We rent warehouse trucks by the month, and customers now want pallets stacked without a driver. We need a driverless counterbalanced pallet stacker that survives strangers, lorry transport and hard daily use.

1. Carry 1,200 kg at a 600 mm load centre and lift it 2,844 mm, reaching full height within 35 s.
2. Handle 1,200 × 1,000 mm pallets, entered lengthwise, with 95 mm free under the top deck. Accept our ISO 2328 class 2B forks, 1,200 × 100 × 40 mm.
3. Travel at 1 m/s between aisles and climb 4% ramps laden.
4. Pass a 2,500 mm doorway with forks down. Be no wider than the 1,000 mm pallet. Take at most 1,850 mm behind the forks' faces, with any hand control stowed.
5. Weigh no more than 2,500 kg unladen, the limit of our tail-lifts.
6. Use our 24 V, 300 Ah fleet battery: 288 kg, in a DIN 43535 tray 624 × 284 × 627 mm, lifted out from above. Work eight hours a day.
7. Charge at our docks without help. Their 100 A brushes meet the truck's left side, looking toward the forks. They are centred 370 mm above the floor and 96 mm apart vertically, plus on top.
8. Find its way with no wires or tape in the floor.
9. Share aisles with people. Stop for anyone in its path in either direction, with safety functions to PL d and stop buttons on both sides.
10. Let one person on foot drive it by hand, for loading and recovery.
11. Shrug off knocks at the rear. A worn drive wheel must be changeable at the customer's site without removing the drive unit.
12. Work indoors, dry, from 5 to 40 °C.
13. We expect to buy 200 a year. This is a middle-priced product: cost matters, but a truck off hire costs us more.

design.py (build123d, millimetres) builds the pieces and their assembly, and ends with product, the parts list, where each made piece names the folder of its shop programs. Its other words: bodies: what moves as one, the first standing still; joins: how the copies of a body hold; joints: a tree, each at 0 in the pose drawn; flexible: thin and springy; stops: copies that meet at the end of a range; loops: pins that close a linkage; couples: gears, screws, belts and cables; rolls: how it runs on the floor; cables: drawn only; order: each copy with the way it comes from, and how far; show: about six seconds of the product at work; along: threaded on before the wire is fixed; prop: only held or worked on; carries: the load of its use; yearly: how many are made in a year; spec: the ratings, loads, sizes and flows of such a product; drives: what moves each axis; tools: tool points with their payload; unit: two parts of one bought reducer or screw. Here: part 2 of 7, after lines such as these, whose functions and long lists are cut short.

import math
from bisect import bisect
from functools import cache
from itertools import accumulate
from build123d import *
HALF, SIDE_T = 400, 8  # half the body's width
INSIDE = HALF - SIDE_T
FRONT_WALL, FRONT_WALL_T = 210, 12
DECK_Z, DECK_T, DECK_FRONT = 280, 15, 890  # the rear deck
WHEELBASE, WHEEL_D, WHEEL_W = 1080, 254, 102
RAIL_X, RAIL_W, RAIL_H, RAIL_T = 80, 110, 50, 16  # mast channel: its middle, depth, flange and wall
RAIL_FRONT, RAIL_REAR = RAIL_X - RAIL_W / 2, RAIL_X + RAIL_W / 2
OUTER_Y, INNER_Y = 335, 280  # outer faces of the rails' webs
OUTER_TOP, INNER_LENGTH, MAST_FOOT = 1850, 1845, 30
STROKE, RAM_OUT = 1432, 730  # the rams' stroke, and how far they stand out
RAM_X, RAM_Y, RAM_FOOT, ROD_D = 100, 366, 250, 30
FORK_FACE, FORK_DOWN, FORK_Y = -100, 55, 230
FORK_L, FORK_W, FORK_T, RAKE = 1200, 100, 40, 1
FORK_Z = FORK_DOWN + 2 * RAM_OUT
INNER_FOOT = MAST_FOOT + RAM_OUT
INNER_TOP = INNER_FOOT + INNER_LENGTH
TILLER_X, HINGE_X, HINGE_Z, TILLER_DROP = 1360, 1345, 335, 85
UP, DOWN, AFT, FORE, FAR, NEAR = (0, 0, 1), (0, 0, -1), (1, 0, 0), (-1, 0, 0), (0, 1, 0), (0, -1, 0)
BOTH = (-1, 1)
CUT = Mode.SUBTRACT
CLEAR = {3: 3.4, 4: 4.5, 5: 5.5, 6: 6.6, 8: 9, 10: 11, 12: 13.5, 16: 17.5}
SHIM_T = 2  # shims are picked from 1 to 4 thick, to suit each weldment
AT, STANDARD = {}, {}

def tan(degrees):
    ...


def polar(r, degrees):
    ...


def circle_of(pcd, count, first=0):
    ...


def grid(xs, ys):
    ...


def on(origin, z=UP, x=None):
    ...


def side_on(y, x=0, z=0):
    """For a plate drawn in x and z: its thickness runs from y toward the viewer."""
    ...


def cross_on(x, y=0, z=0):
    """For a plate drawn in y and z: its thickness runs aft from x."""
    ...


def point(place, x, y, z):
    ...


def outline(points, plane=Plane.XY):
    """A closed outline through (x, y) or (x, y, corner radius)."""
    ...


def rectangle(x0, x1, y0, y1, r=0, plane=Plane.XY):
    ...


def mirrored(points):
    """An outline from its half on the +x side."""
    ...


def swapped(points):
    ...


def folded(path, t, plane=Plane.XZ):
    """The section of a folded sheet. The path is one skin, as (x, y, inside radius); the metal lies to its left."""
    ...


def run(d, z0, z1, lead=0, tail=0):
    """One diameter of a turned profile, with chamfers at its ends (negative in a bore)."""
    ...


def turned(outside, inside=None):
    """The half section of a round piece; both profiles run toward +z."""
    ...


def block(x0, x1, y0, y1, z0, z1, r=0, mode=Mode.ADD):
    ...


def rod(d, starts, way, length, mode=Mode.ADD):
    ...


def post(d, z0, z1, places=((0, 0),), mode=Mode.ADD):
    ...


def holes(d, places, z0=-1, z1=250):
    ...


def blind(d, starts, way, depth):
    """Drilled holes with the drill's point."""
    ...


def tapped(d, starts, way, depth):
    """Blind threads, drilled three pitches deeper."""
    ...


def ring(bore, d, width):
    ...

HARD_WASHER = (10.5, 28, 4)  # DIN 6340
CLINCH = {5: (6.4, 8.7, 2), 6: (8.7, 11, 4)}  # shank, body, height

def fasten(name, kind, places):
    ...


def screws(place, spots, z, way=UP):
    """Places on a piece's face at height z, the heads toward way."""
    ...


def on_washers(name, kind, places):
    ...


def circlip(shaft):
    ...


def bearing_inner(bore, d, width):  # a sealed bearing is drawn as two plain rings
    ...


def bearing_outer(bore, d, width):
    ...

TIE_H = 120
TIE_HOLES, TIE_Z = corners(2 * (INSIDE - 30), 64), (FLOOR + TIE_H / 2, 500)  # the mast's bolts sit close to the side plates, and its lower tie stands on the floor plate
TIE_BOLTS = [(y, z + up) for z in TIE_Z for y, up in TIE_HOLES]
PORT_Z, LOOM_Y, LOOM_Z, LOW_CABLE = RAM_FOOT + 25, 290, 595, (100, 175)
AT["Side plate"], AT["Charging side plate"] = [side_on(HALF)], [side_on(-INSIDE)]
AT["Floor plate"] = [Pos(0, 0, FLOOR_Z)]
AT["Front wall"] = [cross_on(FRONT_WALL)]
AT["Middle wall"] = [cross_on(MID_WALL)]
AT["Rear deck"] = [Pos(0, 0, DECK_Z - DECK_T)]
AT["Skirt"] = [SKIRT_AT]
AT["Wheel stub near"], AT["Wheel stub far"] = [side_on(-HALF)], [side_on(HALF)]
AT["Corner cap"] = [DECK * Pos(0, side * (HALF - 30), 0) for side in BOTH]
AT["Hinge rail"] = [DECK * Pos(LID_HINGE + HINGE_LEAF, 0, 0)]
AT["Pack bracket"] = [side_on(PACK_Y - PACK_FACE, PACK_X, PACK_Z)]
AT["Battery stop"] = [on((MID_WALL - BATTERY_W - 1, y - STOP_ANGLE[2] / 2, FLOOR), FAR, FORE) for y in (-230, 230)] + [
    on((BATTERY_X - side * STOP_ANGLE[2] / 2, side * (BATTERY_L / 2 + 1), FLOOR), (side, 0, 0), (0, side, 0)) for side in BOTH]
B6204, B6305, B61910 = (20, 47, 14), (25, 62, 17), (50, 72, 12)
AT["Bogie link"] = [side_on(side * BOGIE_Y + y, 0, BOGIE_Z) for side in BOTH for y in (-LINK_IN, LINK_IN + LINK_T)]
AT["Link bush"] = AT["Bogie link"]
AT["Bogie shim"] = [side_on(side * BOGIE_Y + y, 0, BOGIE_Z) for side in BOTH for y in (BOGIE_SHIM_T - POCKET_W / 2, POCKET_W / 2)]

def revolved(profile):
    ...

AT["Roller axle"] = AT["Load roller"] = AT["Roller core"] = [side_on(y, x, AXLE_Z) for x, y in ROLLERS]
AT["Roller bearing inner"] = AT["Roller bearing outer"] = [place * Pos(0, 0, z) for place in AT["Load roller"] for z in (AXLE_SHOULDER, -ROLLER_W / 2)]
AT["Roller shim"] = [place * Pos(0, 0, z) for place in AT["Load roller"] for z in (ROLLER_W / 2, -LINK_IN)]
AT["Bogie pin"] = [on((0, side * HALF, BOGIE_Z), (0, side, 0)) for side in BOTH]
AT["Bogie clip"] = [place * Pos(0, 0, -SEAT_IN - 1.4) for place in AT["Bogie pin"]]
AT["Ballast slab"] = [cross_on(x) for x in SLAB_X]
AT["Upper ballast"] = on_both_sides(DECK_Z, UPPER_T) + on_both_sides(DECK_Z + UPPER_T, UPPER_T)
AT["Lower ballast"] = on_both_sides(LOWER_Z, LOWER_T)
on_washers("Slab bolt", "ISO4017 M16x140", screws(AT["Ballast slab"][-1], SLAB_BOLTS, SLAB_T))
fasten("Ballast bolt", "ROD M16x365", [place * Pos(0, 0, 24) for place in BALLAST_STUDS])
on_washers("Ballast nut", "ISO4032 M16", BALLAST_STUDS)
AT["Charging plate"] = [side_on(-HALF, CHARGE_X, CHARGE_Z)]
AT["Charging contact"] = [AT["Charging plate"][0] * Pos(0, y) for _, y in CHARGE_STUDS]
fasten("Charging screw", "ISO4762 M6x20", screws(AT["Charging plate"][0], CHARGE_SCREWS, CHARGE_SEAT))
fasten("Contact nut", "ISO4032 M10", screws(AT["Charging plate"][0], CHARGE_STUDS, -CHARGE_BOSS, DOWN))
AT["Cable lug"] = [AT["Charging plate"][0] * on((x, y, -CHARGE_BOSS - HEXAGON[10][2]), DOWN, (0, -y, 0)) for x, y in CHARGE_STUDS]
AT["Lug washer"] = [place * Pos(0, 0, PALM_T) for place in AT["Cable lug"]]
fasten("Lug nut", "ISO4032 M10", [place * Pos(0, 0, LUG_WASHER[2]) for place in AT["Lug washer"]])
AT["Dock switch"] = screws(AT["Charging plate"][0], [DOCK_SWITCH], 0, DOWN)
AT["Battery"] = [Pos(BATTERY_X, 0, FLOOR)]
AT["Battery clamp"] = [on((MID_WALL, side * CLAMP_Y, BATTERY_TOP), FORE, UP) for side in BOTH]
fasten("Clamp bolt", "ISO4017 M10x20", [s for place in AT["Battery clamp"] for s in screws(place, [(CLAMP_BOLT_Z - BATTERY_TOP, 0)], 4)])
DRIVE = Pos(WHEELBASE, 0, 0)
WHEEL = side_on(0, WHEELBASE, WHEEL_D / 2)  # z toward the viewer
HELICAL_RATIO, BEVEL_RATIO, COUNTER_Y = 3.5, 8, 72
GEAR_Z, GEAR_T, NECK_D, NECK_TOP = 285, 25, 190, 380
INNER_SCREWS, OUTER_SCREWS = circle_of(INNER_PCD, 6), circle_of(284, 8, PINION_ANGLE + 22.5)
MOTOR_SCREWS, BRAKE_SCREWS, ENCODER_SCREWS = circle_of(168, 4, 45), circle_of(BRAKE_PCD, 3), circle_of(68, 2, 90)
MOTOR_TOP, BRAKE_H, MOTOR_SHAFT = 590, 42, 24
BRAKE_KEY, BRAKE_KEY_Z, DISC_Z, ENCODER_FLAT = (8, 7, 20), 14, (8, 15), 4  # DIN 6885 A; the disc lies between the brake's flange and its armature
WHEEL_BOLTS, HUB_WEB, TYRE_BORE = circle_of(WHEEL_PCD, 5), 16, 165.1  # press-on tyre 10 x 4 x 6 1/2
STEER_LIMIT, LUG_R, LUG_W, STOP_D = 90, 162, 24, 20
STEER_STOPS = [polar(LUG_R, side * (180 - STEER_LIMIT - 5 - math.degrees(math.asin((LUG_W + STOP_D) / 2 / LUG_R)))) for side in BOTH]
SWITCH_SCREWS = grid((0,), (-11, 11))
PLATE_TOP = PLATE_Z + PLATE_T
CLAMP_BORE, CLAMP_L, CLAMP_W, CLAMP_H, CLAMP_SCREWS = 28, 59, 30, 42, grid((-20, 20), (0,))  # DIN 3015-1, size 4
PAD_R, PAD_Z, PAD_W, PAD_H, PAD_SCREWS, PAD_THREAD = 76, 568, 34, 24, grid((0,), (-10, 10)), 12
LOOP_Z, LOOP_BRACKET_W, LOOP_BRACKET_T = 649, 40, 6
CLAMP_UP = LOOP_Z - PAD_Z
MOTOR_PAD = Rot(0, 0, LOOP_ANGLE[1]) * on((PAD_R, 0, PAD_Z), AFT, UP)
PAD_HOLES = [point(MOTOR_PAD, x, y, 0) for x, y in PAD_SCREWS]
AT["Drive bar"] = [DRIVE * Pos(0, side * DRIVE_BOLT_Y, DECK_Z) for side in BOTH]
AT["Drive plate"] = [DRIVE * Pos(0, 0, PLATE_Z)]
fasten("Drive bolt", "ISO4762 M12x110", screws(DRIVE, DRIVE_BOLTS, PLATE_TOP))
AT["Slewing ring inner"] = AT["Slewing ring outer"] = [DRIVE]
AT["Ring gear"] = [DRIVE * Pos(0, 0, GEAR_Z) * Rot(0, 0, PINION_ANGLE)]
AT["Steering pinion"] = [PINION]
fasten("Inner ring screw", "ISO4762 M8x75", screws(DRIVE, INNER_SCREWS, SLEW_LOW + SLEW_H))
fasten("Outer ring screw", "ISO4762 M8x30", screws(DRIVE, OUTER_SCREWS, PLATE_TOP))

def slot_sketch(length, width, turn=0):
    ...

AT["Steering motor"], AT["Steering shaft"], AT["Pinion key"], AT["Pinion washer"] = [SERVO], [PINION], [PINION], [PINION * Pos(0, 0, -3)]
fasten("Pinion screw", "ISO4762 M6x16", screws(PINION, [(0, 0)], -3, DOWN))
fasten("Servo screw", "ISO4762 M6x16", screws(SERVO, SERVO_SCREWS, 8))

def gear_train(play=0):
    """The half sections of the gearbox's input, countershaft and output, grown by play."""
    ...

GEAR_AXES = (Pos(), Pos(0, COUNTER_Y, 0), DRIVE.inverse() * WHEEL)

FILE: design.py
@cache
def make_gearbox_case():
    axle = WHEEL_D / 2
    with BuildPart() as part:
        revolve(turned(run(248, GEAR_Z - 22, GEAR_Z, 3, 1) + run(NECK_D, GEAR_Z, NECK_TOP, 0, 1)), Axis.Z)
        post(120, GEAR_Z - 21.5, GEAR_Z - 1, [(0, COUNTER_Y)])  # round the helical wheel
        extrude(outline(mirrored([(92, axle - 92, 91), (92, axle + 40, 100), (55, GEAR_Z - 21)]), Plane.XZ.offset(-60)), -50)  # the bevel stage's leg
        rod(150, [(0, 110, axle)], FAR, 20)  # bearing cover
        rod(110, [(0, 62, axle)], NEAR, 44)
        rod(20, [(0, 110, axle + 100)], FAR, 8)  # oil plug
        for place, sections in zip(GEAR_AXES, gear_train(0.3)):
            for section in sections:
                revolve(place * section, Axis.Z.located(place), mode=CUT)
        holes(110, [(0, 0)], NECK_TOP - 6, NECK_TOP)
        holes(8, INNER_SCREWS, GEAR_Z - 20, GEAR_Z)
        holes(8, MOTOR_SCREWS, NECK_TOP - 27, NECK_TOP)
    return part.part


def gear_shaft(k):
    for section in gear_train()[k]:
        revolve(section, Axis.Z)


@cache
def make_gearbox_input():
    with BuildPart() as part:
        gear_shaft(0)
        holes(MOTOR_SHAFT, [(0, 0)], NECK_TOP - 42, NECK_TOP)
        block(0, MOTOR_SHAFT / 2 + 3.3, -4, 4, NECK_TOP - 42, NECK_TOP, mode=CUT)
    return part.part


@cache
def make_gearbox_countershaft():
    with BuildPart() as part:
        gear_shaft(1)
    return part.part


@cache
def make_gearbox_output():
    with BuildPart() as part:
        gear_shaft(2)
        revolve(turned(run(128, -16, 0, 1, 1) + run(59.95, 0, 10, 0, 1)), Axis.Z)
        holes(12, WHEEL_BOLTS, -17, 0)
    return part.part


WHEEL_HUB = (run(TYRE_BORE + 0.2, -WHEEL_W / 2, WHEEL_W / 2, 1, 1), run(144, -WHEEL_W / 2, 0, -1) + run(60, 0, HUB_WEB, -1) + run(144, HUB_WEB, WHEEL_W / 2, 0, -1))


@cache
def make_wheel_hub():
    with BuildPart() as part:
        add(revolved(WHEEL_HUB))
        holes(CLEAR[12], WHEEL_BOLTS)
    return part.part


def make_drive_tyre():
    return revolved((run(WHEEL_D, -WHEEL_W / 2, WHEEL_W / 2, 6, 6), run(TYRE_BORE + 14, -WHEEL_W / 2, WHEEL_W / 2)))


def make_tyre_band():
    return revolved((run(TYRE_BORE + 14, -WHEEL_W / 2, WHEEL_W / 2), run(TYRE_BORE, -WHEEL_W / 2, WHEEL_W / 2, -1, -1)))


@cache
def make_traction_stator():
    with BuildPart() as part:
        revolve(turned(run(109.9, NECK_TOP - 3, NECK_TOP) + run(NECK_D, NECK_TOP, NECK_TOP + 12) + run(140, NECK_TOP + 12, 430) + run(148, 430, 545) + run(140, 545, MOTOR_TOP, 0, 2),
                       run(MOTOR_SHAFT + 0.1, NECK_TOP - 3, 410) + run(80.8, 410, 570) + run(MOTOR_SHAFT + 0.1, 570, MOTOR_TOP)), Axis.Z)
        block(-100, -65, -42, 42, 548, 582, 4)  # terminal block
        post(10, 582, 594, grid((-86,), (-26, 0, 26)))
        extrude(rectangle(-PAD_H / 2, PAD_H / 2, -PAD_W / 2, PAD_W / 2, 4, Plane(MOTOR_PAD)), PAD_THREAD + 3, dir=-Plane(MOTOR_PAD).z_dir)
        rod(6, PAD_HOLES, -Plane(MOTOR_PAD).z_dir, PAD_THREAD, CUT)
        holes(CLEAR[8], MOTOR_SCREWS, NECK_TOP - 1, NECK_TOP + 13)
        holes(6, BRAKE_SCREWS, MOTOR_TOP - 14, MOTOR_TOP)
    return part.part


@cache
def make_brake_key():
    wide, high, long = BRAKE_KEY
    with BuildPart() as part:
        extrude(Plane.YZ.offset(MOTOR_SHAFT / 2 - 4) * Pos(0, MOTOR_TOP + BRAKE_KEY_Z) * slot_sketch(long, wide, 90), high, dir=AFT)
    return part.part


@cache
def make_traction_rotor():
    key, top = make_brake_key(), MOTOR_TOP + BRAKE_H
    with BuildPart() as part:
        revolve(turned(run(MOTOR_SHAFT - 0.02, NECK_TOP - 40, 410.1, 1) + run(80, 410.1, 569.9) + run(MOTOR_SHAFT, 569.9, top - 2, 0, 0.6) + run(10, top - 2, top + 20)), Axis.Z)
        block(0, MOTOR_SHAFT / 2 + 3, -3.98, 3.98, NECK_TOP - 38, NECK_TOP - 10)  # its key in the gearbox
        add(key, mode=CUT)
        block(ENCODER_FLAT, 10, -10, 10, top - 1, top + 20, mode=CUT)
    return part.part


def brake_disc_profile(play=0):
    low, high = DISC_Z
    return run(36 + 2 * play, 2 - play, low - play) + run(88 + 2 * play, low - play, high + play) + run(36 + 2 * play, high + play, 26 + play)


@cache
def make_traction_brake():
    low, high = DISC_Z
    with BuildPart() as part:
        revolve(turned(run(128, 0, low) + run(100, low, high) + run(128, high, BRAKE_H, 0, 2), run(MOTOR_SHAFT + 8, 0, BRAKE_H)), Axis.Z)
        revolve(turned(brake_disc_profile(0.2)), Axis.Z, mode=CUT)  # released
        post(11, low, high, BRAKE_SCREWS)
        holes(CLEAR[6], BRAKE_SCREWS)
        holes(3, ENCODER_SCREWS, BRAKE_H - 8, BRAKE_H)
    return part.part


@cache
def make_brake_disc():  # the lined disc and the splined hub that it floats on are drawn as one
    with BuildPart() as part:
        revolve(turned(brake_disc_profile(), run(MOTOR_SHAFT + 0.02, 2, 26, -0.5)), Axis.Z)
        block(0, MOTOR_SHAFT / 2 + 3.3, -BRAKE_KEY[0] / 2, BRAKE_KEY[0] / 2, 0, 30, mode=CUT)
    return part.part


HUB_PLAY = 0.02


def sensor_hub(d, bore, flat, z0, z1):
    """The turning part of an angle sensor: its collar runs in the case, and its bore slips over a shaft with a flat."""
    middle = (z0 + z1) / 2
    with BuildPart() as part:
        revolve(turned(run(d, z0, middle - 1) + run(d + 3, middle - 1, middle + 1) + run(d, middle + 1, z1)), Axis.Z)
        if bore:
            with BuildSketch():
                Circle(bore / 2 + HUB_PLAY)
                split(bisect_by=Plane.YZ.offset(flat + HUB_PLAY), keep=Keep.BOTTOM)
            extrude(amount=z1, mode=CUT)
    return part.part


@cache
def make_encoder_hub():
    return sensor_hub(16, 10, ENCODER_FLAT, 1, 21)


@cache
def make_traction_encoder():
    room = sensor_hub(16.1, 0, 0, 0, 22)
    with BuildPart() as part:
        post(56, 0, 30)
        block(-7, 7, -40, 40, 0, 2, 4)
        add(room, mode=CUT)
        holes(CLEAR[3], ENCODER_SCREWS)
    return part.part


@cache
def make_loop_clamp():  # its two halves are drawn as one
    with BuildPart() as part:
        block(-CLAMP_L / 2, CLAMP_L / 2, -CLAMP_W / 2, CLAMP_W / 2, 0, CLAMP_H, 4)
        rod(CLAMP_BORE, [(0, -CLAMP_W / 2, CLAMP_H / 2)], FAR, CLAMP_W, CUT)
        holes(CLEAR[6], CLAMP_SCREWS)
    return part.part


@cache
def make_loop_bracket():
    with BuildPart() as part:
        block(-PAD_H / 2, CLAMP_UP + CLAMP_L / 2 + 2, -LOOP_BRACKET_W / 2, LOOP_BRACKET_W / 2, 0, LOOP_BRACKET_T, 6)
        holes(CLEAR[6], PAD_SCREWS)
        holes(6, [(CLAMP_UP + x, y) for x, y in CLAMP_SCREWS])
    return part.part


def make_loop_post():
    return ring(CLEAR[6], 16, LOOP_POST_H)


@cache
def make_steering_lug():
    with BuildPart() as part:
        extrude(outline(swapped(mirrored([(LUG_W / 2, -LUG_R - 10, 4), (LUG_W / 2, -118, 15), (78, -72, 10), (78, -44, 6)]))), 8)
        holes(142, [(0, 0)])
        holes(CLEAR[8], MOTOR_SCREWS[1:3])
    return part.part


STEERING_STOP = (run(STOP_D, 0, 32, 0.5, 0.5), run(CLEAR[10], 0, 32))


def make_steering_stop():
    return revolved(STEERING_STOP)


@cache
def make_proximity_switch():
    with BuildPart() as part:
        block(-10, 10, -17, 17, 0, 19, 2)
        holes(CLEAR[4], SWITCH_SCREWS)
        holes(8, SWITCH_SCREWS, 13)
    return part.part


AT["Gearbox case"] = AT["Gearbox input"] = AT["Traction stator"] = AT["Traction rotor"] = [DRIVE]
AT["Gearbox countershaft"] = [DRIVE * GEAR_AXES[1]]
AT["Gearbox output"] = AT["Wheel hub"] = AT["Drive tyre"] = AT["Tyre band"] = [WHEEL]
AT["Brake key"] = [DRIVE]
AT["Traction brake"] = AT["Brake disc"] = [DRIVE * Pos(0, 0, MOTOR_TOP)]
AT["Traction encoder"] = AT["Encoder hub"] = [DRIVE * Pos(0, 0, MOTOR_TOP + BRAKE_H)]
AT["Loop bracket"] = [DRIVE * MOTOR_PAD]
AT["Steering lug"] = [DRIVE * Pos(0, 0, NECK_TOP + 12)]
AT["Steering stop"] = [DRIVE * Pos(x, y, PLATE_TOP) for x, y in STEER_STOPS]
AT["Proximity switch"] = [DRIVE * Pos(-LUG_R, 0, PLATE_TOP)]  # finds the steering's centre
fasten("Wheel bolt", "ISO4762 M12x30", screws(WHEEL, WHEEL_BOLTS, HUB_WEB))
fasten("Motor screw", "ISO4762 M8x35", screws(DRIVE, MOTOR_SCREWS[1:3], NECK_TOP + 20) + screws(DRIVE, MOTOR_SCREWS[::3], NECK_TOP + 12))
fasten("Brake screw", "ISO4762 M6x55", screws(DRIVE, BRAKE_SCREWS, MOTOR_TOP + BRAKE_H))
fasten("Bracket screw", "ISO4762 M6x16", screws(AT["Loop bracket"][0], PAD_SCREWS, LOOP_BRACKET_T))
fasten("Encoder screw", "ISO4762 M3x8", screws(DRIVE, ENCODER_SCREWS, MOTOR_TOP + BRAKE_H + 2))
fasten("Stop screw", "ISO4762 M10x50", screws(DRIVE, STEER_STOPS, PLATE_TOP + 32))
fasten("Switch screw", "ISO4762 M4x20", screws(AT["Proximity switch"][0], SWITCH_SCREWS, 13))

# ---------------------------------------------------------------- outer mast
# What the inner mast passes, or comes down to, within a hand's reach stays 25 clear of it (ISO 13854).
TIE_T, TIE_R, TOP_TIE_Z, FLAT_TIE_T = 10, 15, 1695, 20
CHAIN_Y, PULLEY_X, TREAD_D, GROOVE_W = 160, 123, 95, 24  # for leaf chain LH1044, 15 high and 22.2 over its pins
CHAIN_R, CABLE_R = (TREAD_D + 15) / 2, (TREAD_D + 7) / 2
SHELF_Z, SHELF_T, FINGER_GAP = 1665, 15, 25
WIRE_X, WIRE_Y, WIRE_SCREWS = 238, 82, grid((-22, 22), (-2, 30))
GUARD_X, GUARD_Z, GUARD_T, GUARD_SCREW_Y = 162, (720, 1180, 1595), 4, 312
MAST_ROLLER = (35, 77.7, 30)  # bore, outside, width; picked from graded sizes to suit each welded rail
STUB_COLLAR, STUB_END, STUB_SPIGOT = 4.5, 38, 25
INNER_ROLLERS = (40, 356)  # above the inner mast's foot; the rated load puts 15 kN on each and on each of the carriage's, and 720 MPa on its track
HEAD_T, HEAD_REAR, HEAD_BOW, HEAD_FLAT, HEAD_TIE_H = 25, 265, 70, 130, 90


def channel():
    w, t = RAIL_W / 2, RAIL_T
    return outline(mirrored([(w, 0), (w, RAIL_H), (w - t, RAIL_H), (w - t, t)]))


def rail_places(y, z):
    return [Pos(RAIL_X, side * y, z) * Rot(0, 0, 90 + 90 * side) for side in BOTH]


@cache
def make_outer_rail():
    with BuildPart() as part:
        extrude(channel(), OUTER_TOP - MAST_FOOT)
    return part.part


def tie_place(x, z):
    return on((x, 0, z), FORE, FAR)


@cache
def make_mast_tie():
    upper = [(INSIDE - 8, TIE_H / 2, 8), (OUTER_Y - 35, TIE_H / 2, 10), (OUTER_Y - 85, TIE_H / 4, 30)]
    with BuildPart() as part:
        extrude(outline(mirrored([(x, -y, r) for x, y, r in upper[::-1]] + upper)), FLAT_TIE_T)
        holes(16, TIE_HOLES)
    return part.part


TIE_LUG = (FRONT_WALL - FLAT_TIE_T - RAIL_REAR, 20, TIE_H - 20)


@cache
def make_tie_lug():  # in line with the rail's web
    long, thick, high = TIE_LUG
    with BuildPart() as part:
        block(-long / 2, long / 2, -thick / 2, thick / 2, 0, high)
    return part.part


@cache
def make_top_tie():
    half, deep = OUTER_Y - 5, FRONT_WALL - RAIL_REAR
    with BuildPart() as part:
        extrude(folded([(-half, deep), (-half, 0, TIE_R), (half, 0, TIE_R), (half, deep)], TIE_T), TIE_H / 2, both=True)
        holes(CLEAR[5], [(WIRE_Y + y, -z) for y, z in WIRE_SCREWS])
    return part.part


SHELF_X, SHELF_GLAND = PULLEY_X + CHAIN_R, (CABLE_R - CHAIN_R, 0)


@cache
def make_anchor_shelf():
    with BuildPart() as part:
        block(RAIL_REAR + FINGER_GAP - SHELF_X, FRONT_WALL - TIE_T - SHELF_X, -240, 240, 0, SHELF_T)
        holes(CLEAR[16], grid((0,), (-CHAIN_Y, CHAIN_Y)))
        holes(16, [SHELF_GLAND])  # M16 x 1.5, for the tensioner
    return part.part


TENSIONER_STEM, TENSIONER_H = 35, 55


def make_cable_tensioner():  # keeps the carriage's cable on its pulley as the chains stretch, wear or are set
    return revolved((run(16, -TENSIONER_STEM, 0, 1) + run(22, 0, TENSIONER_H, 0, 1), run(12.05, -TENSIONER_STEM, TENSIONER_H)))


def make_tensioner_plunger():
    return revolved((run(12, 5 - TENSIONER_STEM, TENSIONER_H + 5) + run(16, TENSIONER_H + 5, TENSIONER_H + 17, 0, 2), run(7, 5 - TENSIONER_STEM, TENSIONER_H + 17)))


@cache
def make_ram_foot():
    with BuildPart() as part:
        extrude(outline(mirrored([(29, OUTER_Y - RAM_Y), (29, 24, 12)])), 20)
        holes(20, [(0, 0)])
    return part.part


SADDLE_Z, SADDLE_T, SADDLE_HALF, SADDLE_PLAY, CAP_EAR = 1456, 15, 42, 1.5, 12
SADDLE_SCREWS = [(side * 33, 0, SADDLE_T / 2) for side in BOTH]


@cache
def make_ram_saddle():  # with its cap off, the cylinder lifts from its foot and comes out sideways
    with BuildPart() as part:
        block(-SADDLE_HALF, SADDLE_HALF, OUTER_Y - RAM_Y, 0, 0, SADDLE_T)
        holes(TUBE_D + SADDLE_PLAY, [(0, 0)])
        tapped(6, SADDLE_SCREWS, NEAR, 15)
    return part.part


@cache
def make_saddle_cap():
    with BuildPart() as part:
        extrude(outline(mirrored([(SADDLE_HALF, 0), (SADDLE_HALF, CAP_EAR), (27, CAP_EAR), (27, 30, 16)])), SADDLE_T)
        holes(TUBE_D + SADDLE_PLAY, [(0, 0)])
        rod(CLEAR[6], SADDLE_SCREWS, FAR, CAP_EAR, CUT)
    return part.part


@cache
def make_guard_tab():
    with BuildPart() as part:
        extrude(folded([(0, GUARD_X - RAIL_REAR), (0, 0, 4), (36, 0)], 3), 20, both=True)
        holes(CLINCH[6][0], [(OUTER_Y - 3 - GUARD_SCREW_Y, 0)])
    return part.part


MAST_GUARD_SCREWS = grid((-GUARD_SCREW_Y, GUARD_SCREW_Y), GUARD_Z)
MAST_GUARD_SIZE = (-OUTER_Y + 5, OUTER_Y - 5, GUARD_Z[0] - 30, GUARD_Z[-1] + 30)


@cache
def make_mast_guard():
    with BuildPart() as part:
        block(*MAST_GUARD_SIZE, 0, GUARD_T, 15)
        holes(7, MAST_GUARD_SCREWS)
    return part.part


LOOM_X, LOOM_CLIP_T = 182, 1.5


@cache
def make_loom_clip():
    x, z = GUARD_SCREW_Y - LOOM_Y, LOOM_X - GUARD_X - GUARD_T
    with BuildPart() as part:
        block(-8, x + 5, -8, 8, 0, LOOM_CLIP_T)
        block(x - 5, x + 5, -8, 8, 0, z)
        rod(19, [(x, -8, z)], FAR, 16)
        rod(14, [(x, -8, z)], FAR, 16, CUT)
        holes(CLEAR[6], [(0, 0)])
    return part.part


AT["Outer rail"] = rail_places(OUTER_Y, MAST_FOOT)
AT["Mast tie"], AT["Top tie"] = [tie_place(FRONT_WALL, z) for z in TIE_Z], [tie_place(FRONT_WALL, TOP_TIE_Z)]
AT["Anchor shelf"] = [Pos(SHELF_X, 0, SHELF_Z)]
AT["Tie lug"] = [Pos(RAIL_REAR + TIE_LUG[0] / 2, side * (OUTER_Y - TIE_LUG[1] / 2), z - TIE_LUG[2] / 2) for z in TIE_Z for side in BOTH]
AT["Cable tensioner"] = AT["Tensioner plunger"] = screws(AT["Anchor shelf"][0], [SHELF_GLAND], SHELF_T)
RAMS = [Pos(RAM_X, side * RAM_Y, RAM_FOOT) for side in BOTH]
AT["Ram foot"], AT["Ram saddle"] = ([ram * Pos(0, 0, z) * Rot(0, 0, turn) for ram, turn in zip(RAMS, (180, 0))] for z in (-20, SADDLE_Z))
AT["Saddle cap"] = AT["Ram saddle"]
fasten("Saddle screw", "ISO4762 M6x25", [place * on((x, CAP_EAR, z), FAR) for place in AT["Saddle cap"] for x, _, z in SADDLE_SCREWS])
AT["Guard tab"] = [on((GUARD_X, side * (OUTER_Y - 3), z), FORE, (0, -side, 0)) for side in BOTH for z in GUARD_Z]
AT["Mast guard"] = [cross_on(GUARD_X)]
AT["Loom clip"] = [on((GUARD_X + GUARD_T, side * GUARD_SCREW_Y, z), AFT, (0, -side, 0)) for side in BOTH for z in GUARD_Z[:2]]
fasten("Tab nut", "CLINCH M6", screws(cross_on(GUARD_X), MAST_GUARD_SCREWS, -3, DOWN))
on_washers("Mast guard screw", "ISO7380 M6x16", [cross_on(GUARD_X, y, z) * Pos(0, 0, GUARD_T + LOOM_CLIP_T * (z in GUARD_Z[:2])) for y, z in MAST_GUARD_SCREWS])
fasten("Tie bolt", "ISO4017 M16x30", screws(cross_on(FRONT_WALL), TIE_BOLTS, FRONT_WALL_T))  # driven from the pump's bay


@cache
def make_height_encoder():
    with BuildPart() as part:
        block(-36, 36, -40, 40, 0, 56, 8)
        rod(58, [(36, -4, 29)], AFT, 40)  # encoder
        rod(12, [(0, 40, WIRE_X - FRONT_WALL)], FAR, 14)  # the wire's nozzle
        holes(5, WIRE_SCREWS, 0, 10)
    return part.part


def make_wire_eye():
    return revolved((run(6, -10, 0) + run(12, 0, 4) + run(6, 4, 16, 0, 1), None))


AT["Height encoder"] = [cross_on(FRONT_WALL, WIRE_Y, TOP_TIE_Z)]
AT["Wire eye"] = [on((WIRE_X, WIRE_Y, INNER_TOP), DOWN)]
fasten("Height encoder screw", "ISO4762 M5x18", screws(AT["Height encoder"][0], WIRE_SCREWS, -TIE_T, DOWN))

# ---------------------------------------------------------------- single-acting cylinders
TUBE_D, TUBE_BORE, BASE_H, PISTON_H = 45, 35, 60, 38
GLAND_Z = BASE_H + PISTON_H + STROKE  # the piston meets the gland here
GLAND_THREAD, GLAND_SEAT, HEAD_D, HEAD_TOP = 48, 42, 56, GLAND_Z + 45
TUBE_Z = (BASE_H - 10, GLAND_Z - 14)
THROAT, LEAD_IN, LEAD_IN_ANGLE = TUBE_BORE - 0.1, 8, 15  # a cone in the head closes the seal's lips to under the tube's bore before they reach its edge
PORT, PORT_UP, PORT_FACE, PORT_FLAT, OIL_CUP = (13.157, 1.337), PORT_Z - RAM_FOOT, TUBE_D / 2 - 3, 22, 22  # G1/4 to ISO 1179, on a milled flat
ROD_FOOT = BASE_H + PISTON_H
ROD_L = MAST_FOOT + INNER_LENGTH - RAM_FOOT - ROD_FOOT
ROD_NOSE = [(ROD_D / 2, ROD_L - 2), (ROD_D / 2 - 0.45, ROD_L)]  # ground; it leads the wiper on
RAM_BASE = (run(19.8, -19.8, 0, 1) + run(TUBE_D, 0, TUBE_Z[0], 0.5) + run(TUBE_BORE - 0.3, TUBE_Z[0], BASE_H, 0, 1), None)
RAM_HEAD = (run(HEAD_D, TUBE_Z[1] - 10, HEAD_TOP, 1, 0.5),
            run(TUBE_D + 0.1, TUBE_Z[1] - 10, TUBE_Z[1], -0.5) + run(THROAT, TUBE_Z[1], GLAND_Z - 3 - LEAD_IN) + [(THROAT / 2 + LEAD_IN * tan(LEAD_IN_ANGLE), GLAND_Z - 3)]
            + run(GLAND_SEAT, GLAND_Z - 3, GLAND_Z + 16, 0, -1) + run(GLAND_THREAD + 0.5, GLAND_Z + 16, GLAND_Z + 21) + run(GLAND_THREAD, GLAND_Z + 21, HEAD_TOP))
SEAL_Z, SEAL_SEAT, WIPER_Z, STUD_L = 8, TUBE_BORE - 8, HEAD_TOP + 2, 22
RAM_GLAND = (run(GLAND_SEAT - 0.06, GLAND_Z, GLAND_Z + 23, 0.8) + run(GLAND_THREAD, GLAND_Z + 23, HEAD_TOP - 4, 1) + run(GLAND_THREAD - 2.4, HEAD_TOP - 4, HEAD_TOP) + run(HEAD_D, HEAD_TOP, HEAD_TOP + 10, 0, 1),
             run(ROD_D + 0.08, GLAND_Z, WIPER_Z, -0.5) + run(ROD_D + 8, WIPER_Z, WIPER_Z + 5) + run(ROD_D + 5, WIPER_Z + 5, HEAD_TOP + 10, 0, -0.5))
RAM_PISTON = (run(SEAL_SEAT + 2.4, 0, SEAL_Z, 1) + run(SEAL_SEAT, SEAL_Z, SEAL_Z + 6) + run(TUBE_BORE - 0.3, SEAL_Z + 6, PISTON_H, 0, 0.5) + run(13, PISTON_H, PISTON_H + 4) + run(16, PISTON_H + 4, PISTON_H + STUD_L, 0, 1.5), None)


@cache
def make_ram_base():
    with BuildPart() as part:
        add(revolved(RAM_BASE))
        tapped(10, [(0, 0, -19.8)], UP, 20)
        blind(8, [(0, 0, BASE_H)], DOWN, BASE_H - PORT_UP)  # oil way
        with Locations((0, 0, BASE_H)):
            CounterSinkHole(4, OIL_CUP / 2, 10, 90)  # lets the oil under the seated piston
        block(PORT_FACE, TUBE_D, -TUBE_D, TUBE_D, PORT_UP - PORT_FLAT / 2, PORT_UP + PORT_FLAT / 2, mode=CUT)
        blind(11.8, [(PORT_FACE, 0, PORT_UP)], FORE, PORT_FACE + 2)
        rod(PORT[0], [(PORT_FACE, 0, PORT_UP)], FORE, 14.5, CUT)
    return part.part


def make_ram_tube():
    return ring(TUBE_BORE, TUBE_D, TUBE_Z[1] - TUBE_Z[0])


@cache
def make_ram_head():
    with BuildPart() as part:
        add(revolved(RAM_HEAD))
        rod(2, [(HEAD_D / 2, 0, GLAND_Z - 1.5)], FORE, 10, CUT)  # vents the rod's side
    return part.part


@cache
def make_ram_gland():
    with BuildPart() as part:
        add(revolved(RAM_GLAND))
        blind(4, [(x, y, HEAD_TOP + 10) for x, y in circle_of(HEAD_D - 9, 2)], DOWN, 5)  # for a pin spanner
    return part.part


@cache
def make_ram_piston():
    with BuildPart() as part:
        add(revolved(RAM_PISTON))
        blind(4, [(x, y, 0) for x, y in circle_of(20, 2)], UP, 5)  # for a pin spanner
    return part.part


@cache
def make_ram_rod():
    with BuildPart() as part:
        revolve(turned([(ROD_D / 2, 0), *ROD_NOSE]), Axis.Z)
        tapped(16, [(0, 0, 0)], UP, STUD_L + 4)
        tapped(12, [(0, 0, ROD_L)], DOWN, 24)
    return part.part


@cache
def make_piston_seal():
    with BuildPart() as part:
        add(ring(SEAL_SEAT, TUBE_BORE + 1, 5.7))
        revolve(outline([(SEAL_SEAT / 2 + x, z) for x, z in ((1.1, 0), (3.3, 0), (2.7, 3.8), (1.7, 3.8))], Plane.XZ), Axis.Z, mode=CUT)  # the lips face the oil
    return part.part


def make_rod_wiper():
    r = ROD_D / 2
    return revolved(([(r + 4, 0), (r + 4, 4.8), (r + 1.9, 4.8), (r + 0.6, 7.3)], [(r + 1.8, 0), (r + 1.8, 2.5), (r - 0.3, 6.2), (r - 0.3, 7.3)]))


def make_foot_washer():
    return ring(*HARD_WASHER)


def make_burst_valve():
    return revolved((run(PORT[0], -12, 0) + run(19, 0, 34, 0.5, 1) + run(15, 34, 55), run(6, -12, 55)))


AT["Ram base"] = AT["Ram head"] = AT["Ram gland"] = RAMS
for name, z in (("Ram tube", TUBE_Z[0]), ("Ram piston", BASE_H + RAM_OUT), ("Ram rod", ROD_FOOT + RAM_OUT), ("Piston seal", BASE_H + RAM_OUT + SEAL_Z + 0.15), ("Rod wiper", WIPER_Z + 0.1), ("Foot washer", -24)):
    AT[name] = [ram * Pos(0, 0, z) for ram in RAMS]
AT["Burst valve"] = [ram * on((PORT_FACE, 0, PORT_UP), AFT) for ram in RAMS]
fasten("Foot screw", "ISO4762 M10x20", [ram * on((0, 0, -24), DOWN) for ram in RAMS])
fasten("Rod screw", "ISO10642 M12x45", [Pos(RAM_X, side * RAM_Y, INNER_TOP + HEAD_T) for side in BOTH])

# ---------------------------------------------------------------- inner mast
PULLEY_Z, PULLEY_W, HANGER_T = INNER_TOP - 67, 40, 12
PULLEYS = [side_on(y, PULLEY_X, PULLEY_Z) for y in (-CHAIN_Y, 0, CHAIN_Y)]  # the middle one carries the carriage's cable
CROSS_BAR = (15, 100, 2 * (INNER_Y - RAIL_H))  # between the tips of the rails' rear flanges
CHEEK_T, CHEEK_Y, CHEEK_NECK = 20, INNER_Y - (OUTER_Y - INNER_Y), 72


@cache
def make_inner_rail():
    with BuildPart() as part:
        extrude(channel(), INNER_LENGTH)
        rod(STUB_SPIGOT, [(0, 0, z) for z in INNER_ROLLERS], FAR, RAIL_T, CUT)
    return part.part


@cache
def make_cross_bar():
    with BuildPart() as part:
        block(-CROSS_BAR[0] / 2, CROSS_BAR[0] / 2, -CROSS_BAR[1] / 2, CROSS_BAR[1] / 2, 0, CROSS_BAR[2])
    return part.part


@cache
def make_head_plate():
    inner, outer = CHEEK_Y - CHEEK_T - 6, INNER_Y - RAIL_H
    notch = [(inner, RAIL_FRONT, 5), (inner, CHEEK_NECK + 4, 8), (outer, CHEEK_NECK + 4, 8), (outer, RAIL_FRONT)]  # the carriage's cheeks rise through it at full lift
    with BuildPart() as part:
        extrude(outline(swapped(mirrored([*notch, (INNER_Y + 10, RAIL_FRONT, 10), (RAM_Y + 28, RAM_X - 28, 24), (RAM_Y + 28, RAM_X + 30, 24), (INNER_Y + 2, HEAD_REAR - HEAD_BOW + 4, 30), (HEAD_FLAT, HEAD_REAR + 4, 60)]))), HEAD_T)
        with Locations(*[(RAM_X, side * RAM_Y, HEAD_T) for side in BOTH]):
            CounterSinkHole(CLEAR[12] / 2, 13.5, HEAD_T + 1, 90)
        tapped(6, [(WIRE_X, WIRE_Y, 0)], UP, 13)
    return part.part


@cache
def make_head_tie():
    with BuildPart() as part:
        half = [(HEAD_FLAT, 0, TIE_R), (INNER_Y - 4, HEAD_BOW, TIE_R), (INNER_Y - 4, HEAD_REAR - RAIL_REAR)]
        extrude(folded(mirrored(half[::-1])[::-1], TIE_T), HEAD_TIE_H / 2, both=True)
    return part.part


@cache
def make_pulley_hanger():
    with BuildPart() as part:
        extrude(outline(mirrored([(30, -30, 26), (45, INNER_TOP - PULLEY_Z)])), HANGER_T)
        holes(25, [(0, 0)])
    return part.part


HANGER_OUT = PULLEY_W / 2 + SHIM_T + HANGER_T
PIN_GROOVE = HANGER_OUT + SHIM_T + 0.2  # shims on both faces of each hanger take up what welding leaves
PIN_END = PIN_GROOVE + 3.8
PULLEY_SEAT = PULLEY_W / 2 - B6305[2]
PULLEY = (run(116, -PULLEY_W / 2, -GROOVE_W / 2, 1) + run(TREAD_D, -GROOVE_W / 2, GROOVE_W / 2) + run(116, GROOVE_W / 2, PULLEY_W / 2, 0, 1),
          run(61.98, -PULLEY_W / 2, -PULLEY_SEAT, -0.6) + run(55, -PULLEY_SEAT, PULLEY_SEAT) + run(61.98, PULLEY_SEAT, PULLEY_W / 2, 0, -0.6))
PULLEY_PIN = (run(24.97, -PIN_END, -PIN_GROOVE - 1.3, 0.8) + run(23.9, -PIN_GROOVE - 1.3, -PIN_GROOVE) + run(24.97, -PIN_GROOVE, PIN_GROOVE)
              + run(23.9, PIN_GROOVE, PIN_GROOVE + 1.3) + run(24.97, PIN_GROOVE + 1.3, PIN_END, 0, 0.8), None)
SEAT_END = STUB_COLLAR + MAST_ROLLER[2]
# The spigot goes right through and is welded there too, and ground flush.
ROLLER_STUB = (run(STUB_SPIGOT - 0.1, -RAIL_T, 0, 3) + run(43, 0, STUB_COLLAR) + run(34.98, STUB_COLLAR, SEAT_END) + run(33, SEAT_END, SEAT_END + 1.6) + run(34.98, SEAT_END + 1.6, STUB_END, 0, 0.6),
               [(0, STUB_END - 16)] + run(22, STUB_END - 16, STUB_END, 0, -0.5))


def make_pulley():
    return revolved(PULLEY)


@cache
def make_pulley_pin():  # a slip fit; it is drawn out toward the mast's middle by its thread
    with BuildPart() as part:
        add(revolved(PULLEY_PIN))
        tapped(10, [(0, 0, PIN_END)], DOWN, 16)
    return part.part


def make_pulley_bearing_inner():
    return bearing_inner(*B6305)


@cache
def make_pulley_bearing_outer():
    return bearing_outer(*B6305)


def make_pulley_shim():
    return ring(25.2, 33, SHIM_T)


def make_pulley_spacer():
    return ring(25.2, 33, 2 * PULLEY_SEAT)


@cache
def make_pulley_clip():
    return circlip(25)


@cache
def make_roller_stub():
    outside, inside = ROLLER_STUB
    with BuildPart() as part:
        revolve(turned(outside, [(0, outside[0][1]), *inside]), Axis.Z)
    return part.part


def make_mast_roller_inner():
    return bearing_inner(*MAST_ROLLER)


def make_mast_roller_outer():
    return revolved((run(MAST_ROLLER[1], 0, MAST_ROLLER[2], 1, 1), run(MAST_ROLLER[0] + 8.7, 0, MAST_ROLLER[2])))


@cache
def make_roller_clip():
    return circlip(35)


@cache
def make_side_roller():
    reach = OUTER_Y - RAIL_T - INNER_Y - 0.15  # shimmed to the web
    with BuildPart() as part:
        post(22.05, STUB_END - 16, STUB_END - 1)
        rod(16, [(-6, 0, reach - 8)], AFT, 12)
    return part.part


AT["Inner rail"] = rail_places(INNER_Y, INNER_FOOT)
AT["Cross bar"] = [on((RAIL_REAR - CROSS_BAR[0] / 2, -CROSS_BAR[2] / 2, INNER_FOOT + z), FAR, AFT) for z in (150, 1000)]
AT["Head plate"], AT["Head tie"] = [Pos(0, 0, INNER_TOP)], [tie_place(HEAD_REAR, INNER_TOP - HEAD_TIE_H / 2)]
AT["Pulley"] = AT["Pulley pin"] = [place * Rot(0, turn, 0) for place, turn in zip(PULLEYS, (180, 0, 0))]
AT["Pulley hanger"] = [place * Pos(0, 0, z) for place in PULLEYS for z in (HANGER_OUT - HANGER_T, -HANGER_OUT)]
AT["Pulley bearing inner"] = AT["Pulley bearing outer"] = [place * Pos(0, 0, z) for place in PULLEYS for z in (PULLEY_SEAT, -PULLEY_W / 2)]

AT["Pulley shim"] = [place * Pos(0, 0, z) for place in PULLEYS for z in (PULLEY_W / 2, -PULLEY_W / 2 - SHIM_T, HANGER_OUT, -HANGER_OUT - SHIM_T)]
AT["Pulley spacer"] = [place * Pos(0, 0, -PULLEY_SEAT) for place in PULLEYS]
AT["Pulley clip"] = [place * Rot(0, turn, 0) * Pos(0, 0, PIN_GROOVE) for place in PULLEYS for turn in (0, 180)]

# ---------------------------------------------------------------- carriage and forks; heights are from the forks' top face
CARRIAGE = Pos(0, 0, FORK_Z)
RAKED = Pos(FORK_FACE, 0, 0) * Rot(0, RAKE, 0) * Pos(-FORK_FACE, 0, 0)  # the cheeks' front edges set the bars at this angle
FORKS = CARRIAGE * RAKED
BAR_LOW, BAR_SPAN, BAR_H, BAR_T, LIP, LIP_H, LIP_ANGLE = 112, 407, 100, 40, 16, 13, 20  # ISO 2328, class 2B
BAR_TOP, BAR_X = BAR_LOW + BAR_SPAN, FORK_FACE + FORK_T
BAR_REAR = BAR_X + BAR_T
CARRIAGE_ROLLERS = (0, 320)
OVER_TRAVEL = 20  # beyond full lift, for the chains' setting; the cheeks' shoulders then stop on the head plate, with the rollers 9 clear
CHEEK_STOP = INNER_TOP - FORK_Z - (STROKE - RAM_OUT) - OVER_TRAVEL
ANCHOR_X, ANCHOR_BAR_Z, ANCHOR_BAR_T = PULLEY_X - CHAIN_R, 140, 20
LATCH_NOTCHES, NOTCH = [side * y for side in BOTH for y in range(130, 281, 50)], 10  # the latch only locates the fork: its hook bears
FORK_STOP_Y = LATCH_NOTCHES[-1] + FORK_W / 2 + 11  # keeps the forks on the bars, and inside the wheel stubs
MOUNTS = [on((RAIL_X, side * y, z), (0, side, 0), AFT) for y, zs in ((INNER_Y, [INNER_FOOT + z for z in INNER_ROLLERS]), (CHEEK_Y, [FORK_Z + z for z in CARRIAGE_ROLLERS])) for side in BOTH for z in zs]
AT["Roller stub"] = AT["Side roller"] = MOUNTS
AT["Mast roller inner"] = AT["Mast roller outer"] = [place * Pos(0, 0, STUB_COLLAR) for place in MOUNTS]
AT["Roller clip"] = [place * Pos(0, 0, SEAT_END) for place in MOUNTS]


@cache
def make_carriage_bar():
    """Drawn as the upper bar: x along it, y from its front face aft, z down from the lip's top."""
    with BuildPart() as part:
        extrude(outline([(0, -BAR_H), (BAR_T, -BAR_H), (BAR_T, -LIP_H), (LIP + LIP_H * tan(LIP_ANGLE), -LIP_H), (LIP, 0), (0, 0)], Plane.YZ), HALF, both=True)
        for x in LATCH_NOTCHES:
            block(x - NOTCH / 2, x + NOTCH / 2, 0, BAR_T, -NOTCH, 0, mode=CUT)
        tapped(12, [(side * FORK_STOP_Y, 0, -BAR_H / 2) for side in BOTH], FAR, 24)
    return part.part


BAR_GAP = BAR_SPAN - 2 * BAR_H


@cache
def make_carriage_end():
    with BuildPart() as part:
        block(-15, 15, -10, 10, 0, BAR_GAP)
    return part.part


STUB_SINK = STUB_SPIGOT + 2 * (CHEEK_T - RAIL_T)


def cheek(back):
    """Welded to the whole height of both bars. back: its inner face, which is countersunk for the stubs' welds."""
    raked = lambda x, z: tuple(point(RAKED, x, 0, z))[::2]
    low, high, foot = BAR_LOW + LIP_H + 5, BAR_TOP - LIP_H, CARRIAGE_ROLLERS[0] - 36
    rear = RAIL_REAR - CROSS_BAR[0] - 6
    with BuildPart() as part:
        extrude(outline([raked(BAR_REAR, low), (30, low, 20), (30, foot, 25), (rear, foot, 25), (rear, CHEEK_STOP, 6), (CHEEK_NECK, CHEEK_STOP, 5), (*raked(BAR_REAR + 25, high), 10), raked(BAR_REAR, high)]), CHEEK_T)
        with Locations(*[on((RAIL_X, z, back), UP if back else DOWN) for z in CARRIAGE_ROLLERS]):
            CounterSinkHole(STUB_SPIGOT / 2, STUB_SINK / 2, CHEEK_T + 1, 90)
    return part.part


@cache
def make_cheek_near():
    return cheek(0)


@cache
def make_cheek_far():
    return cheek(CHEEK_T)


@cache
def make_anchor_bar():
    with BuildPart() as part:
        block(-30, 36, CHEEK_T - CHEEK_Y, CHEEK_Y - CHEEK_T, 0, ANCHOR_BAR_T)
        holes(CLEAR[16], grid((0,), (-CHAIN_Y, CHAIN_Y)))
    return part.part


CAMERA_Z, CAMERA_SCREWS, SENSOR_PLATE_T, SENSOR_CABLE_Z = 345, grid((-35, 35), (0,)), 5, 250
# Between the forks nothing hangs under the lower bar, which stays above the front scanner's window: the load switch looks down at the edge of the pallet's deck
LOAD_SWITCH_TILT, LOAD_SWITCH_OUT, LOAD_SWITCH_SCREWS = 15, 18, grid((-12.5, 12.5), (0,))
LOAD_SWITCH_SEAT = Rot(0, -LOAD_SWITCH_TILT, 0) * on((LOAD_SWITCH_OUT, 0, 0), DOWN, FAR)


@cache
def make_sensor_plate():
    with BuildPart() as part:
        block(-60, 60, BAR_LOW + BAR_H - 20, BAR_TOP - BAR_H + 20, 0, SENSOR_PLATE_T, 5)
        holes(CLEAR[5], [(x, CAMERA_Z + y) for x, y in CAMERA_SCREWS])
        holes(16, [(0, SENSOR_CABLE_Z)])  # M16 x 1.5, for the gland
    return part.part


@cache
def make_switch_bracket():  # roofs the load switch, behind the forks' faces
    with BuildPart() as part:
        extrude(folded([(-28, 0), (0, 0, SENSOR_PLATE_T), polar(2 * LOAD_SWITCH_OUT, LOAD_SWITCH_TILT)], SENSOR_PLATE_T), 24, both=True)
        rod(CLEAR[5], [point(LOAD_SWITCH_SEAT, x, y, 1) for x, y in LOAD_SWITCH_SCREWS], -Plane(LOAD_SWITCH_SEAT).z_dir, SENSOR_PLATE_T + 2, CUT)
    return part.part


@cache
def make_pallet_camera():
    with BuildPart() as part:
        block(-48, 48, -22, 22, 0, 36, 6)
        holes(22, grid((-26, 26), (0,)), 34)  # lenses
        holes(5, CAMERA_SCREWS, 0, 9)
    return part.part


@cache
def make_load_switch():
    with BuildPart() as part:
        block(-20, 20, -14, 14, 0, 30, 3)
        holes(14, [(0, 0)], 29)
        holes(5, LOAD_SWITCH_SCREWS, 0, 9)
    return part.part


HOOK_T, HOOK_PLAY, HEEL_IN, HEEL_OUT, TAPER_L, TIP_T = 22, 0.3, 16, 40, 450, 21  # the heel is upset
DUCT_D, DUCT_R, DUCT_Z, TIP_SUNK, TIP_SCREW = 8, 16, -11, 3, 25  # the fork is sold with a way for the tip sensor and its lead
DUCT = [(-FORK_L, DUCT_Z), (FORK_T / 2, DUCT_Z), (FORK_T / 2, CAMERA_Z), (FORK_T + 1, CAMERA_Z)]
BIGHT_Y, BIGHT_DROP = (80, 150), 50  # that lead hangs in a bight between the bars, which pays out as the fork is set to its outermost notch


@cache
def make_fork():
    back, rear, top = FORK_T, FORK_T + BAR_T - 2, BAR_TOP + HOOK_T
    lip, nose = back + LIP + HOOK_PLAY, LIP_H - 2
    with BuildPart() as part:
        extrude(outline([(-FORK_L, 0, 3), (0, 0, HEEL_IN), (0, top, 10), (rear, top, 8), (rear, BAR_TOP - nose), (lip + nose * tan(LIP_ANGLE), BAR_TOP - nose), (lip, BAR_TOP), (back, BAR_TOP),
                         (back, BAR_LOW - 2), (lip + 1, BAR_LOW - 2), (lip + 1 + nose * tan(LIP_ANGLE), BAR_LOW + nose - 2), (rear, BAR_LOW + nose - 2), (rear, BAR_LOW - 24, 8), (back, BAR_LOW - 24, 6),
                         (back, -FORK_T, HEEL_OUT), (TAPER_L - FORK_L, -FORK_T), (-FORK_L, -TIP_T, 3)]), FORK_W / 2, both=True)
        with BuildLine() as duct:
            FilletPolyline(*DUCT, radius=DUCT_R)
        with BuildSketch(Plane(DUCT[0], z_dir=AFT)):
            Circle(DUCT_D / 2)
        sweep(path=duct.wire(), mode=CUT)
        rod(4, [(TIP_SCREW - FORK_L, DUCT_Z, 0)], NEAR, FORK_T, CUT)
        rod(12, [(FORK_T + LIP / 2, top, 0)], NEAR, HOOK_T + 1, CUT)  # for the latch
    return part.part


def make_tip_sensor():
    return revolved((run(DUCT_D - 0.04, 0, 40), None))


def make_fork_latch():
    return revolved((run(8, -HOOK_T - 8, -HOOK_T + 2, 1) + run(12, -HOOK_T + 2, 0) + run(17, 0, 7) + run(10, 7, 12) + run(25, 12, 26, 2, 4), None))


@cache
def make_chain_anchor():
    with BuildPart() as part:
        post(16, -75, 0)
        block(-11, 11, -13, 13, 0, 34)
        block(-12, 12, -8.5, 8.5, 12, 35, mode=CUT)
        rod(6, [(0, -13, 24)], FAR, 26)  # the chain's pin
    return part.part


AT["Carriage bar"] = [FORKS * on((BAR_X, 0, BAR_TOP), UP, NEAR), FORKS * on((BAR_X, 0, BAR_LOW), DOWN, FAR)]
AT["Carriage end"] = [FORKS * Pos(BAR_X + BAR_T / 2, side * (HALF - 18), BAR_LOW + BAR_H) for side in BOTH]
AT["Cheek near"], AT["Cheek far"] = [CARRIAGE * side_on(CHEEK_T - CHEEK_Y)], [CARRIAGE * side_on(CHEEK_Y)]
AT["Anchor bar"] = [CARRIAGE * Pos(ANCHOR_X, 0, ANCHOR_BAR_Z)]
AT["Sensor plate"] = [FORKS * cross_on(BAR_REAR)]
AT["Switch bracket"] = [FORKS * on((BAR_X, 0, BAR_LOW + BAR_H), UP, FORE)]
AT["Pallet camera"], AT["Load switch"] = [FORKS * on((BAR_REAR, 0, CAMERA_Z), FORE, FAR)], [AT["Switch bracket"][0] * LOAD_SWITCH_SEAT]
fasten("Sensor screw", "ISO4762 M5x12", screws(AT["Pallet camera"][0], CAMERA_SCREWS, -SENSOR_PLATE_T, DOWN) + screws(AT["Load switch"][0], LOAD_SWITCH_SCREWS, -SENSOR_PLATE_T, DOWN))
fasten("Cable gland", "GLAND M16", screws(AT["Sensor plate"][0], [(0, SENSOR_CABLE_Z)], SENSOR_PLATE_T))
AT["Fork"] = [FORKS * side_on(side * FORK_Y, FORK_FACE) for side in BOTH]
AT["Tip sensor"] = [place * on((TIP_SUNK - FORK_L, DUCT_Z, 0), AFT) for place in AT["Fork"]]
fasten("Tip screw", "ISO4026 M4x6", [place * on((TIP_SCREW - FORK_L, DUCT_Z - DUCT_D / 2 + 0.02 - 6, 0), NEAR) for place in AT["Fork"]])
AT["Fork latch"] = [FORKS * Pos(BAR_X + LIP / 2, side * FORK_Y, BAR_TOP + HOOK_T) for side in BOTH]
fasten("Fork stop", "ISO4762 M12x20", [place * on((side * FORK_STOP_Y, 0, -BAR_H / 2), NEAR) for place in AT["Carriage bar"] for side in BOTH])
ANCHOR_SEATS = [(x, side * CHAIN_Y, z, t) for x, z, t in ((SHELF_X, SHELF_Z, SHELF_T), (ANCHOR_X, FORK_Z + ANCHOR_BAR_Z, ANCHOR_BAR_T)) for side in BOTH]
AT["Chain anchor"] = [Pos(x, y, z + t + 20) for x, y, z, t in ANCHOR_SEATS]
fasten("Anchor nut", "ISO4032 M16", [on((x, y, z), DOWN, FAR) for x, y, z, t in ANCHOR_SEATS])
fasten("Anchor lock nut", "ISO4035 M16", [on((x, y, z + t), UP, FAR) for x, y, z, t in ANCHOR_SEATS])

# ---------------------------------------------------------------- the load
PALLET_L, PALLET_W, PALLET_LOW, PALLET_T, LOAD_H = 1200, 1000, 95, 22, 680
PALLET = FORKS * Pos(FORK_FACE - 18 - PALLET_L / 2, 0, 0)


@cache
def make_loaded_pallet():
    x, y, top = PALLET_L / 2 - 20, PALLET_W / 2 - 5, PALLET_T + LOAD_H
    with BuildPart() as part:
        block(-x, x, -y, y, PALLET_T, top, 12)
        fillet(part.faces().sort_by(Axis.Z)[-1].edges(), 10)
        for z in (262, 502):
            block(-x - 2, x + 2, -y - 2, y + 2, z - 8, z + 8, 14)  # straps
        for at in (-435, 435):
            block(at - 8, at + 8, -y - 3, y + 3, PALLET_T, top + 2)
        block(-PALLET_L / 2, PALLET_L / 2, -PALLET_W / 2, PALLET_W / 2, 0, PALLET_T)
        for x, y in grid((-520, 0, 520), (-440, 0, 440)):
            block(x - 80, x + 80, y - 60, y + 60, -PALLET_LOW, 0)
    return part.part


AT["Loaded pallet"] = [PALLET]

# ---------------------------------------------------------------- tiller
TILLER = Pos(TILLER_X, 0, 0)
HINGE = side_on(0, HINGE_X, HINGE_Z)
HOUSING_D, HOUSING_BORE = 80, 66
FLANGE_TOP, HOUSING_LOW, LOWER_SEAT, FLANGE_D, FLANGE_W = DECK_Z + 12, 170, 202, 138, 88
SLOT_Z, SLOT_W, SPINDLE_D, SPINDLE_TOP, EAR_OUT = HINGE_Z - 30, 63, 92, 358, 40
SPRING_PIN_Z, CRANK = 215, polar(22, TILLER_DROP / 2)
SWIVEL_LUG_R, SWIVEL_LUG_T, SUNK_D = 58, 8, 18
CLIP_Z = LOWER_SEAT - B61910[2]
TILLER_HOUSING = (run(HOUSING_D, HOUSING_LOW, DECK_Z, 1) + run(FLANGE_D, DECK_Z, FLANGE_TOP, 0, 1),
                  run(71.98, HOUSING_LOW, LOWER_SEAT, -0.6) + run(HOUSING_BORE, LOWER_SEAT, DECK_Z) + run(71.98, DECK_Z, FLANGE_TOP, 0, -0.6))
TILLER_SPINDLE = (run(50.01, HOUSING_LOW + 2, CLIP_Z - 2.15, 1) + run(47, CLIP_Z - 2.15, CLIP_Z) + run(50.01, CLIP_Z, FLANGE_TOP) + run(56, FLANGE_TOP, FLANGE_TOP + 1) + run(SPINDLE_D, FLANGE_TOP + 1, SPINDLE_TOP, 0.5, 8),
                  run(38, HOUSING_LOW + 2, SPINDLE_TOP))
ARM_W, ARM_D, ARM_WALL, ARM_START, ARM_LEAN = 50, 40, 2.5, (20, 72), 4  # the arm starts this far behind and above its hinge
ARM_PATH = [170, (-24, 550), 130, (20, 150), 80]  # straights, and bends as (degrees aft, radius)
KNUCKLE_T = 6
NOSE_ROUND, SENSOR_FLAT, SENSOR_H = 17, 23, 14  # the knuckles stay within the spindle's circle at every angle
BUFFER_POST, BUFFER_X, BUFFER_Z, BUFFER_L = (15, 40, 131), 1331, 422, 15  # the arm comes up against rubber
# A sensor round the hinge pin reads the arm's angle, and is taught at its two stops; its magnet hub floats in it
HINGE_SENSOR_ANGLE, HINGE_SENSOR_D, HINGE_SENSOR_L, HINGE_SENSOR_T, HINGE_SENSOR_SCREWS, M3_SINK = 80, 26, 44, 8, grid((27, 38), (0,)), 7
MAGNET_D, MAGNET_Z, HUB_FLOAT, HUB_COLLAR = 22, (2.5, 5.5), 0.6, (9, 14.5)
# The housing lifts out with the whole tiller. With two thread-locked plugs out, the gas spring's lower pin is driven through its wall; two screws hold the swivel's sensor
PIN_PLUGS = [on((0, side * HOUSING_D / 2, SPRING_PIN_Z), (0, side, 0)) for side in BOTH]
SENSOR_SEATS, SENSOR_D, SENSOR_THREAD = [on((side * HOUSING_D / 2, 0, HOUSING_LOW + 1 + SENSOR_H / 2), (side, 0, 0)) for side in BOTH], 71.8, 5.5
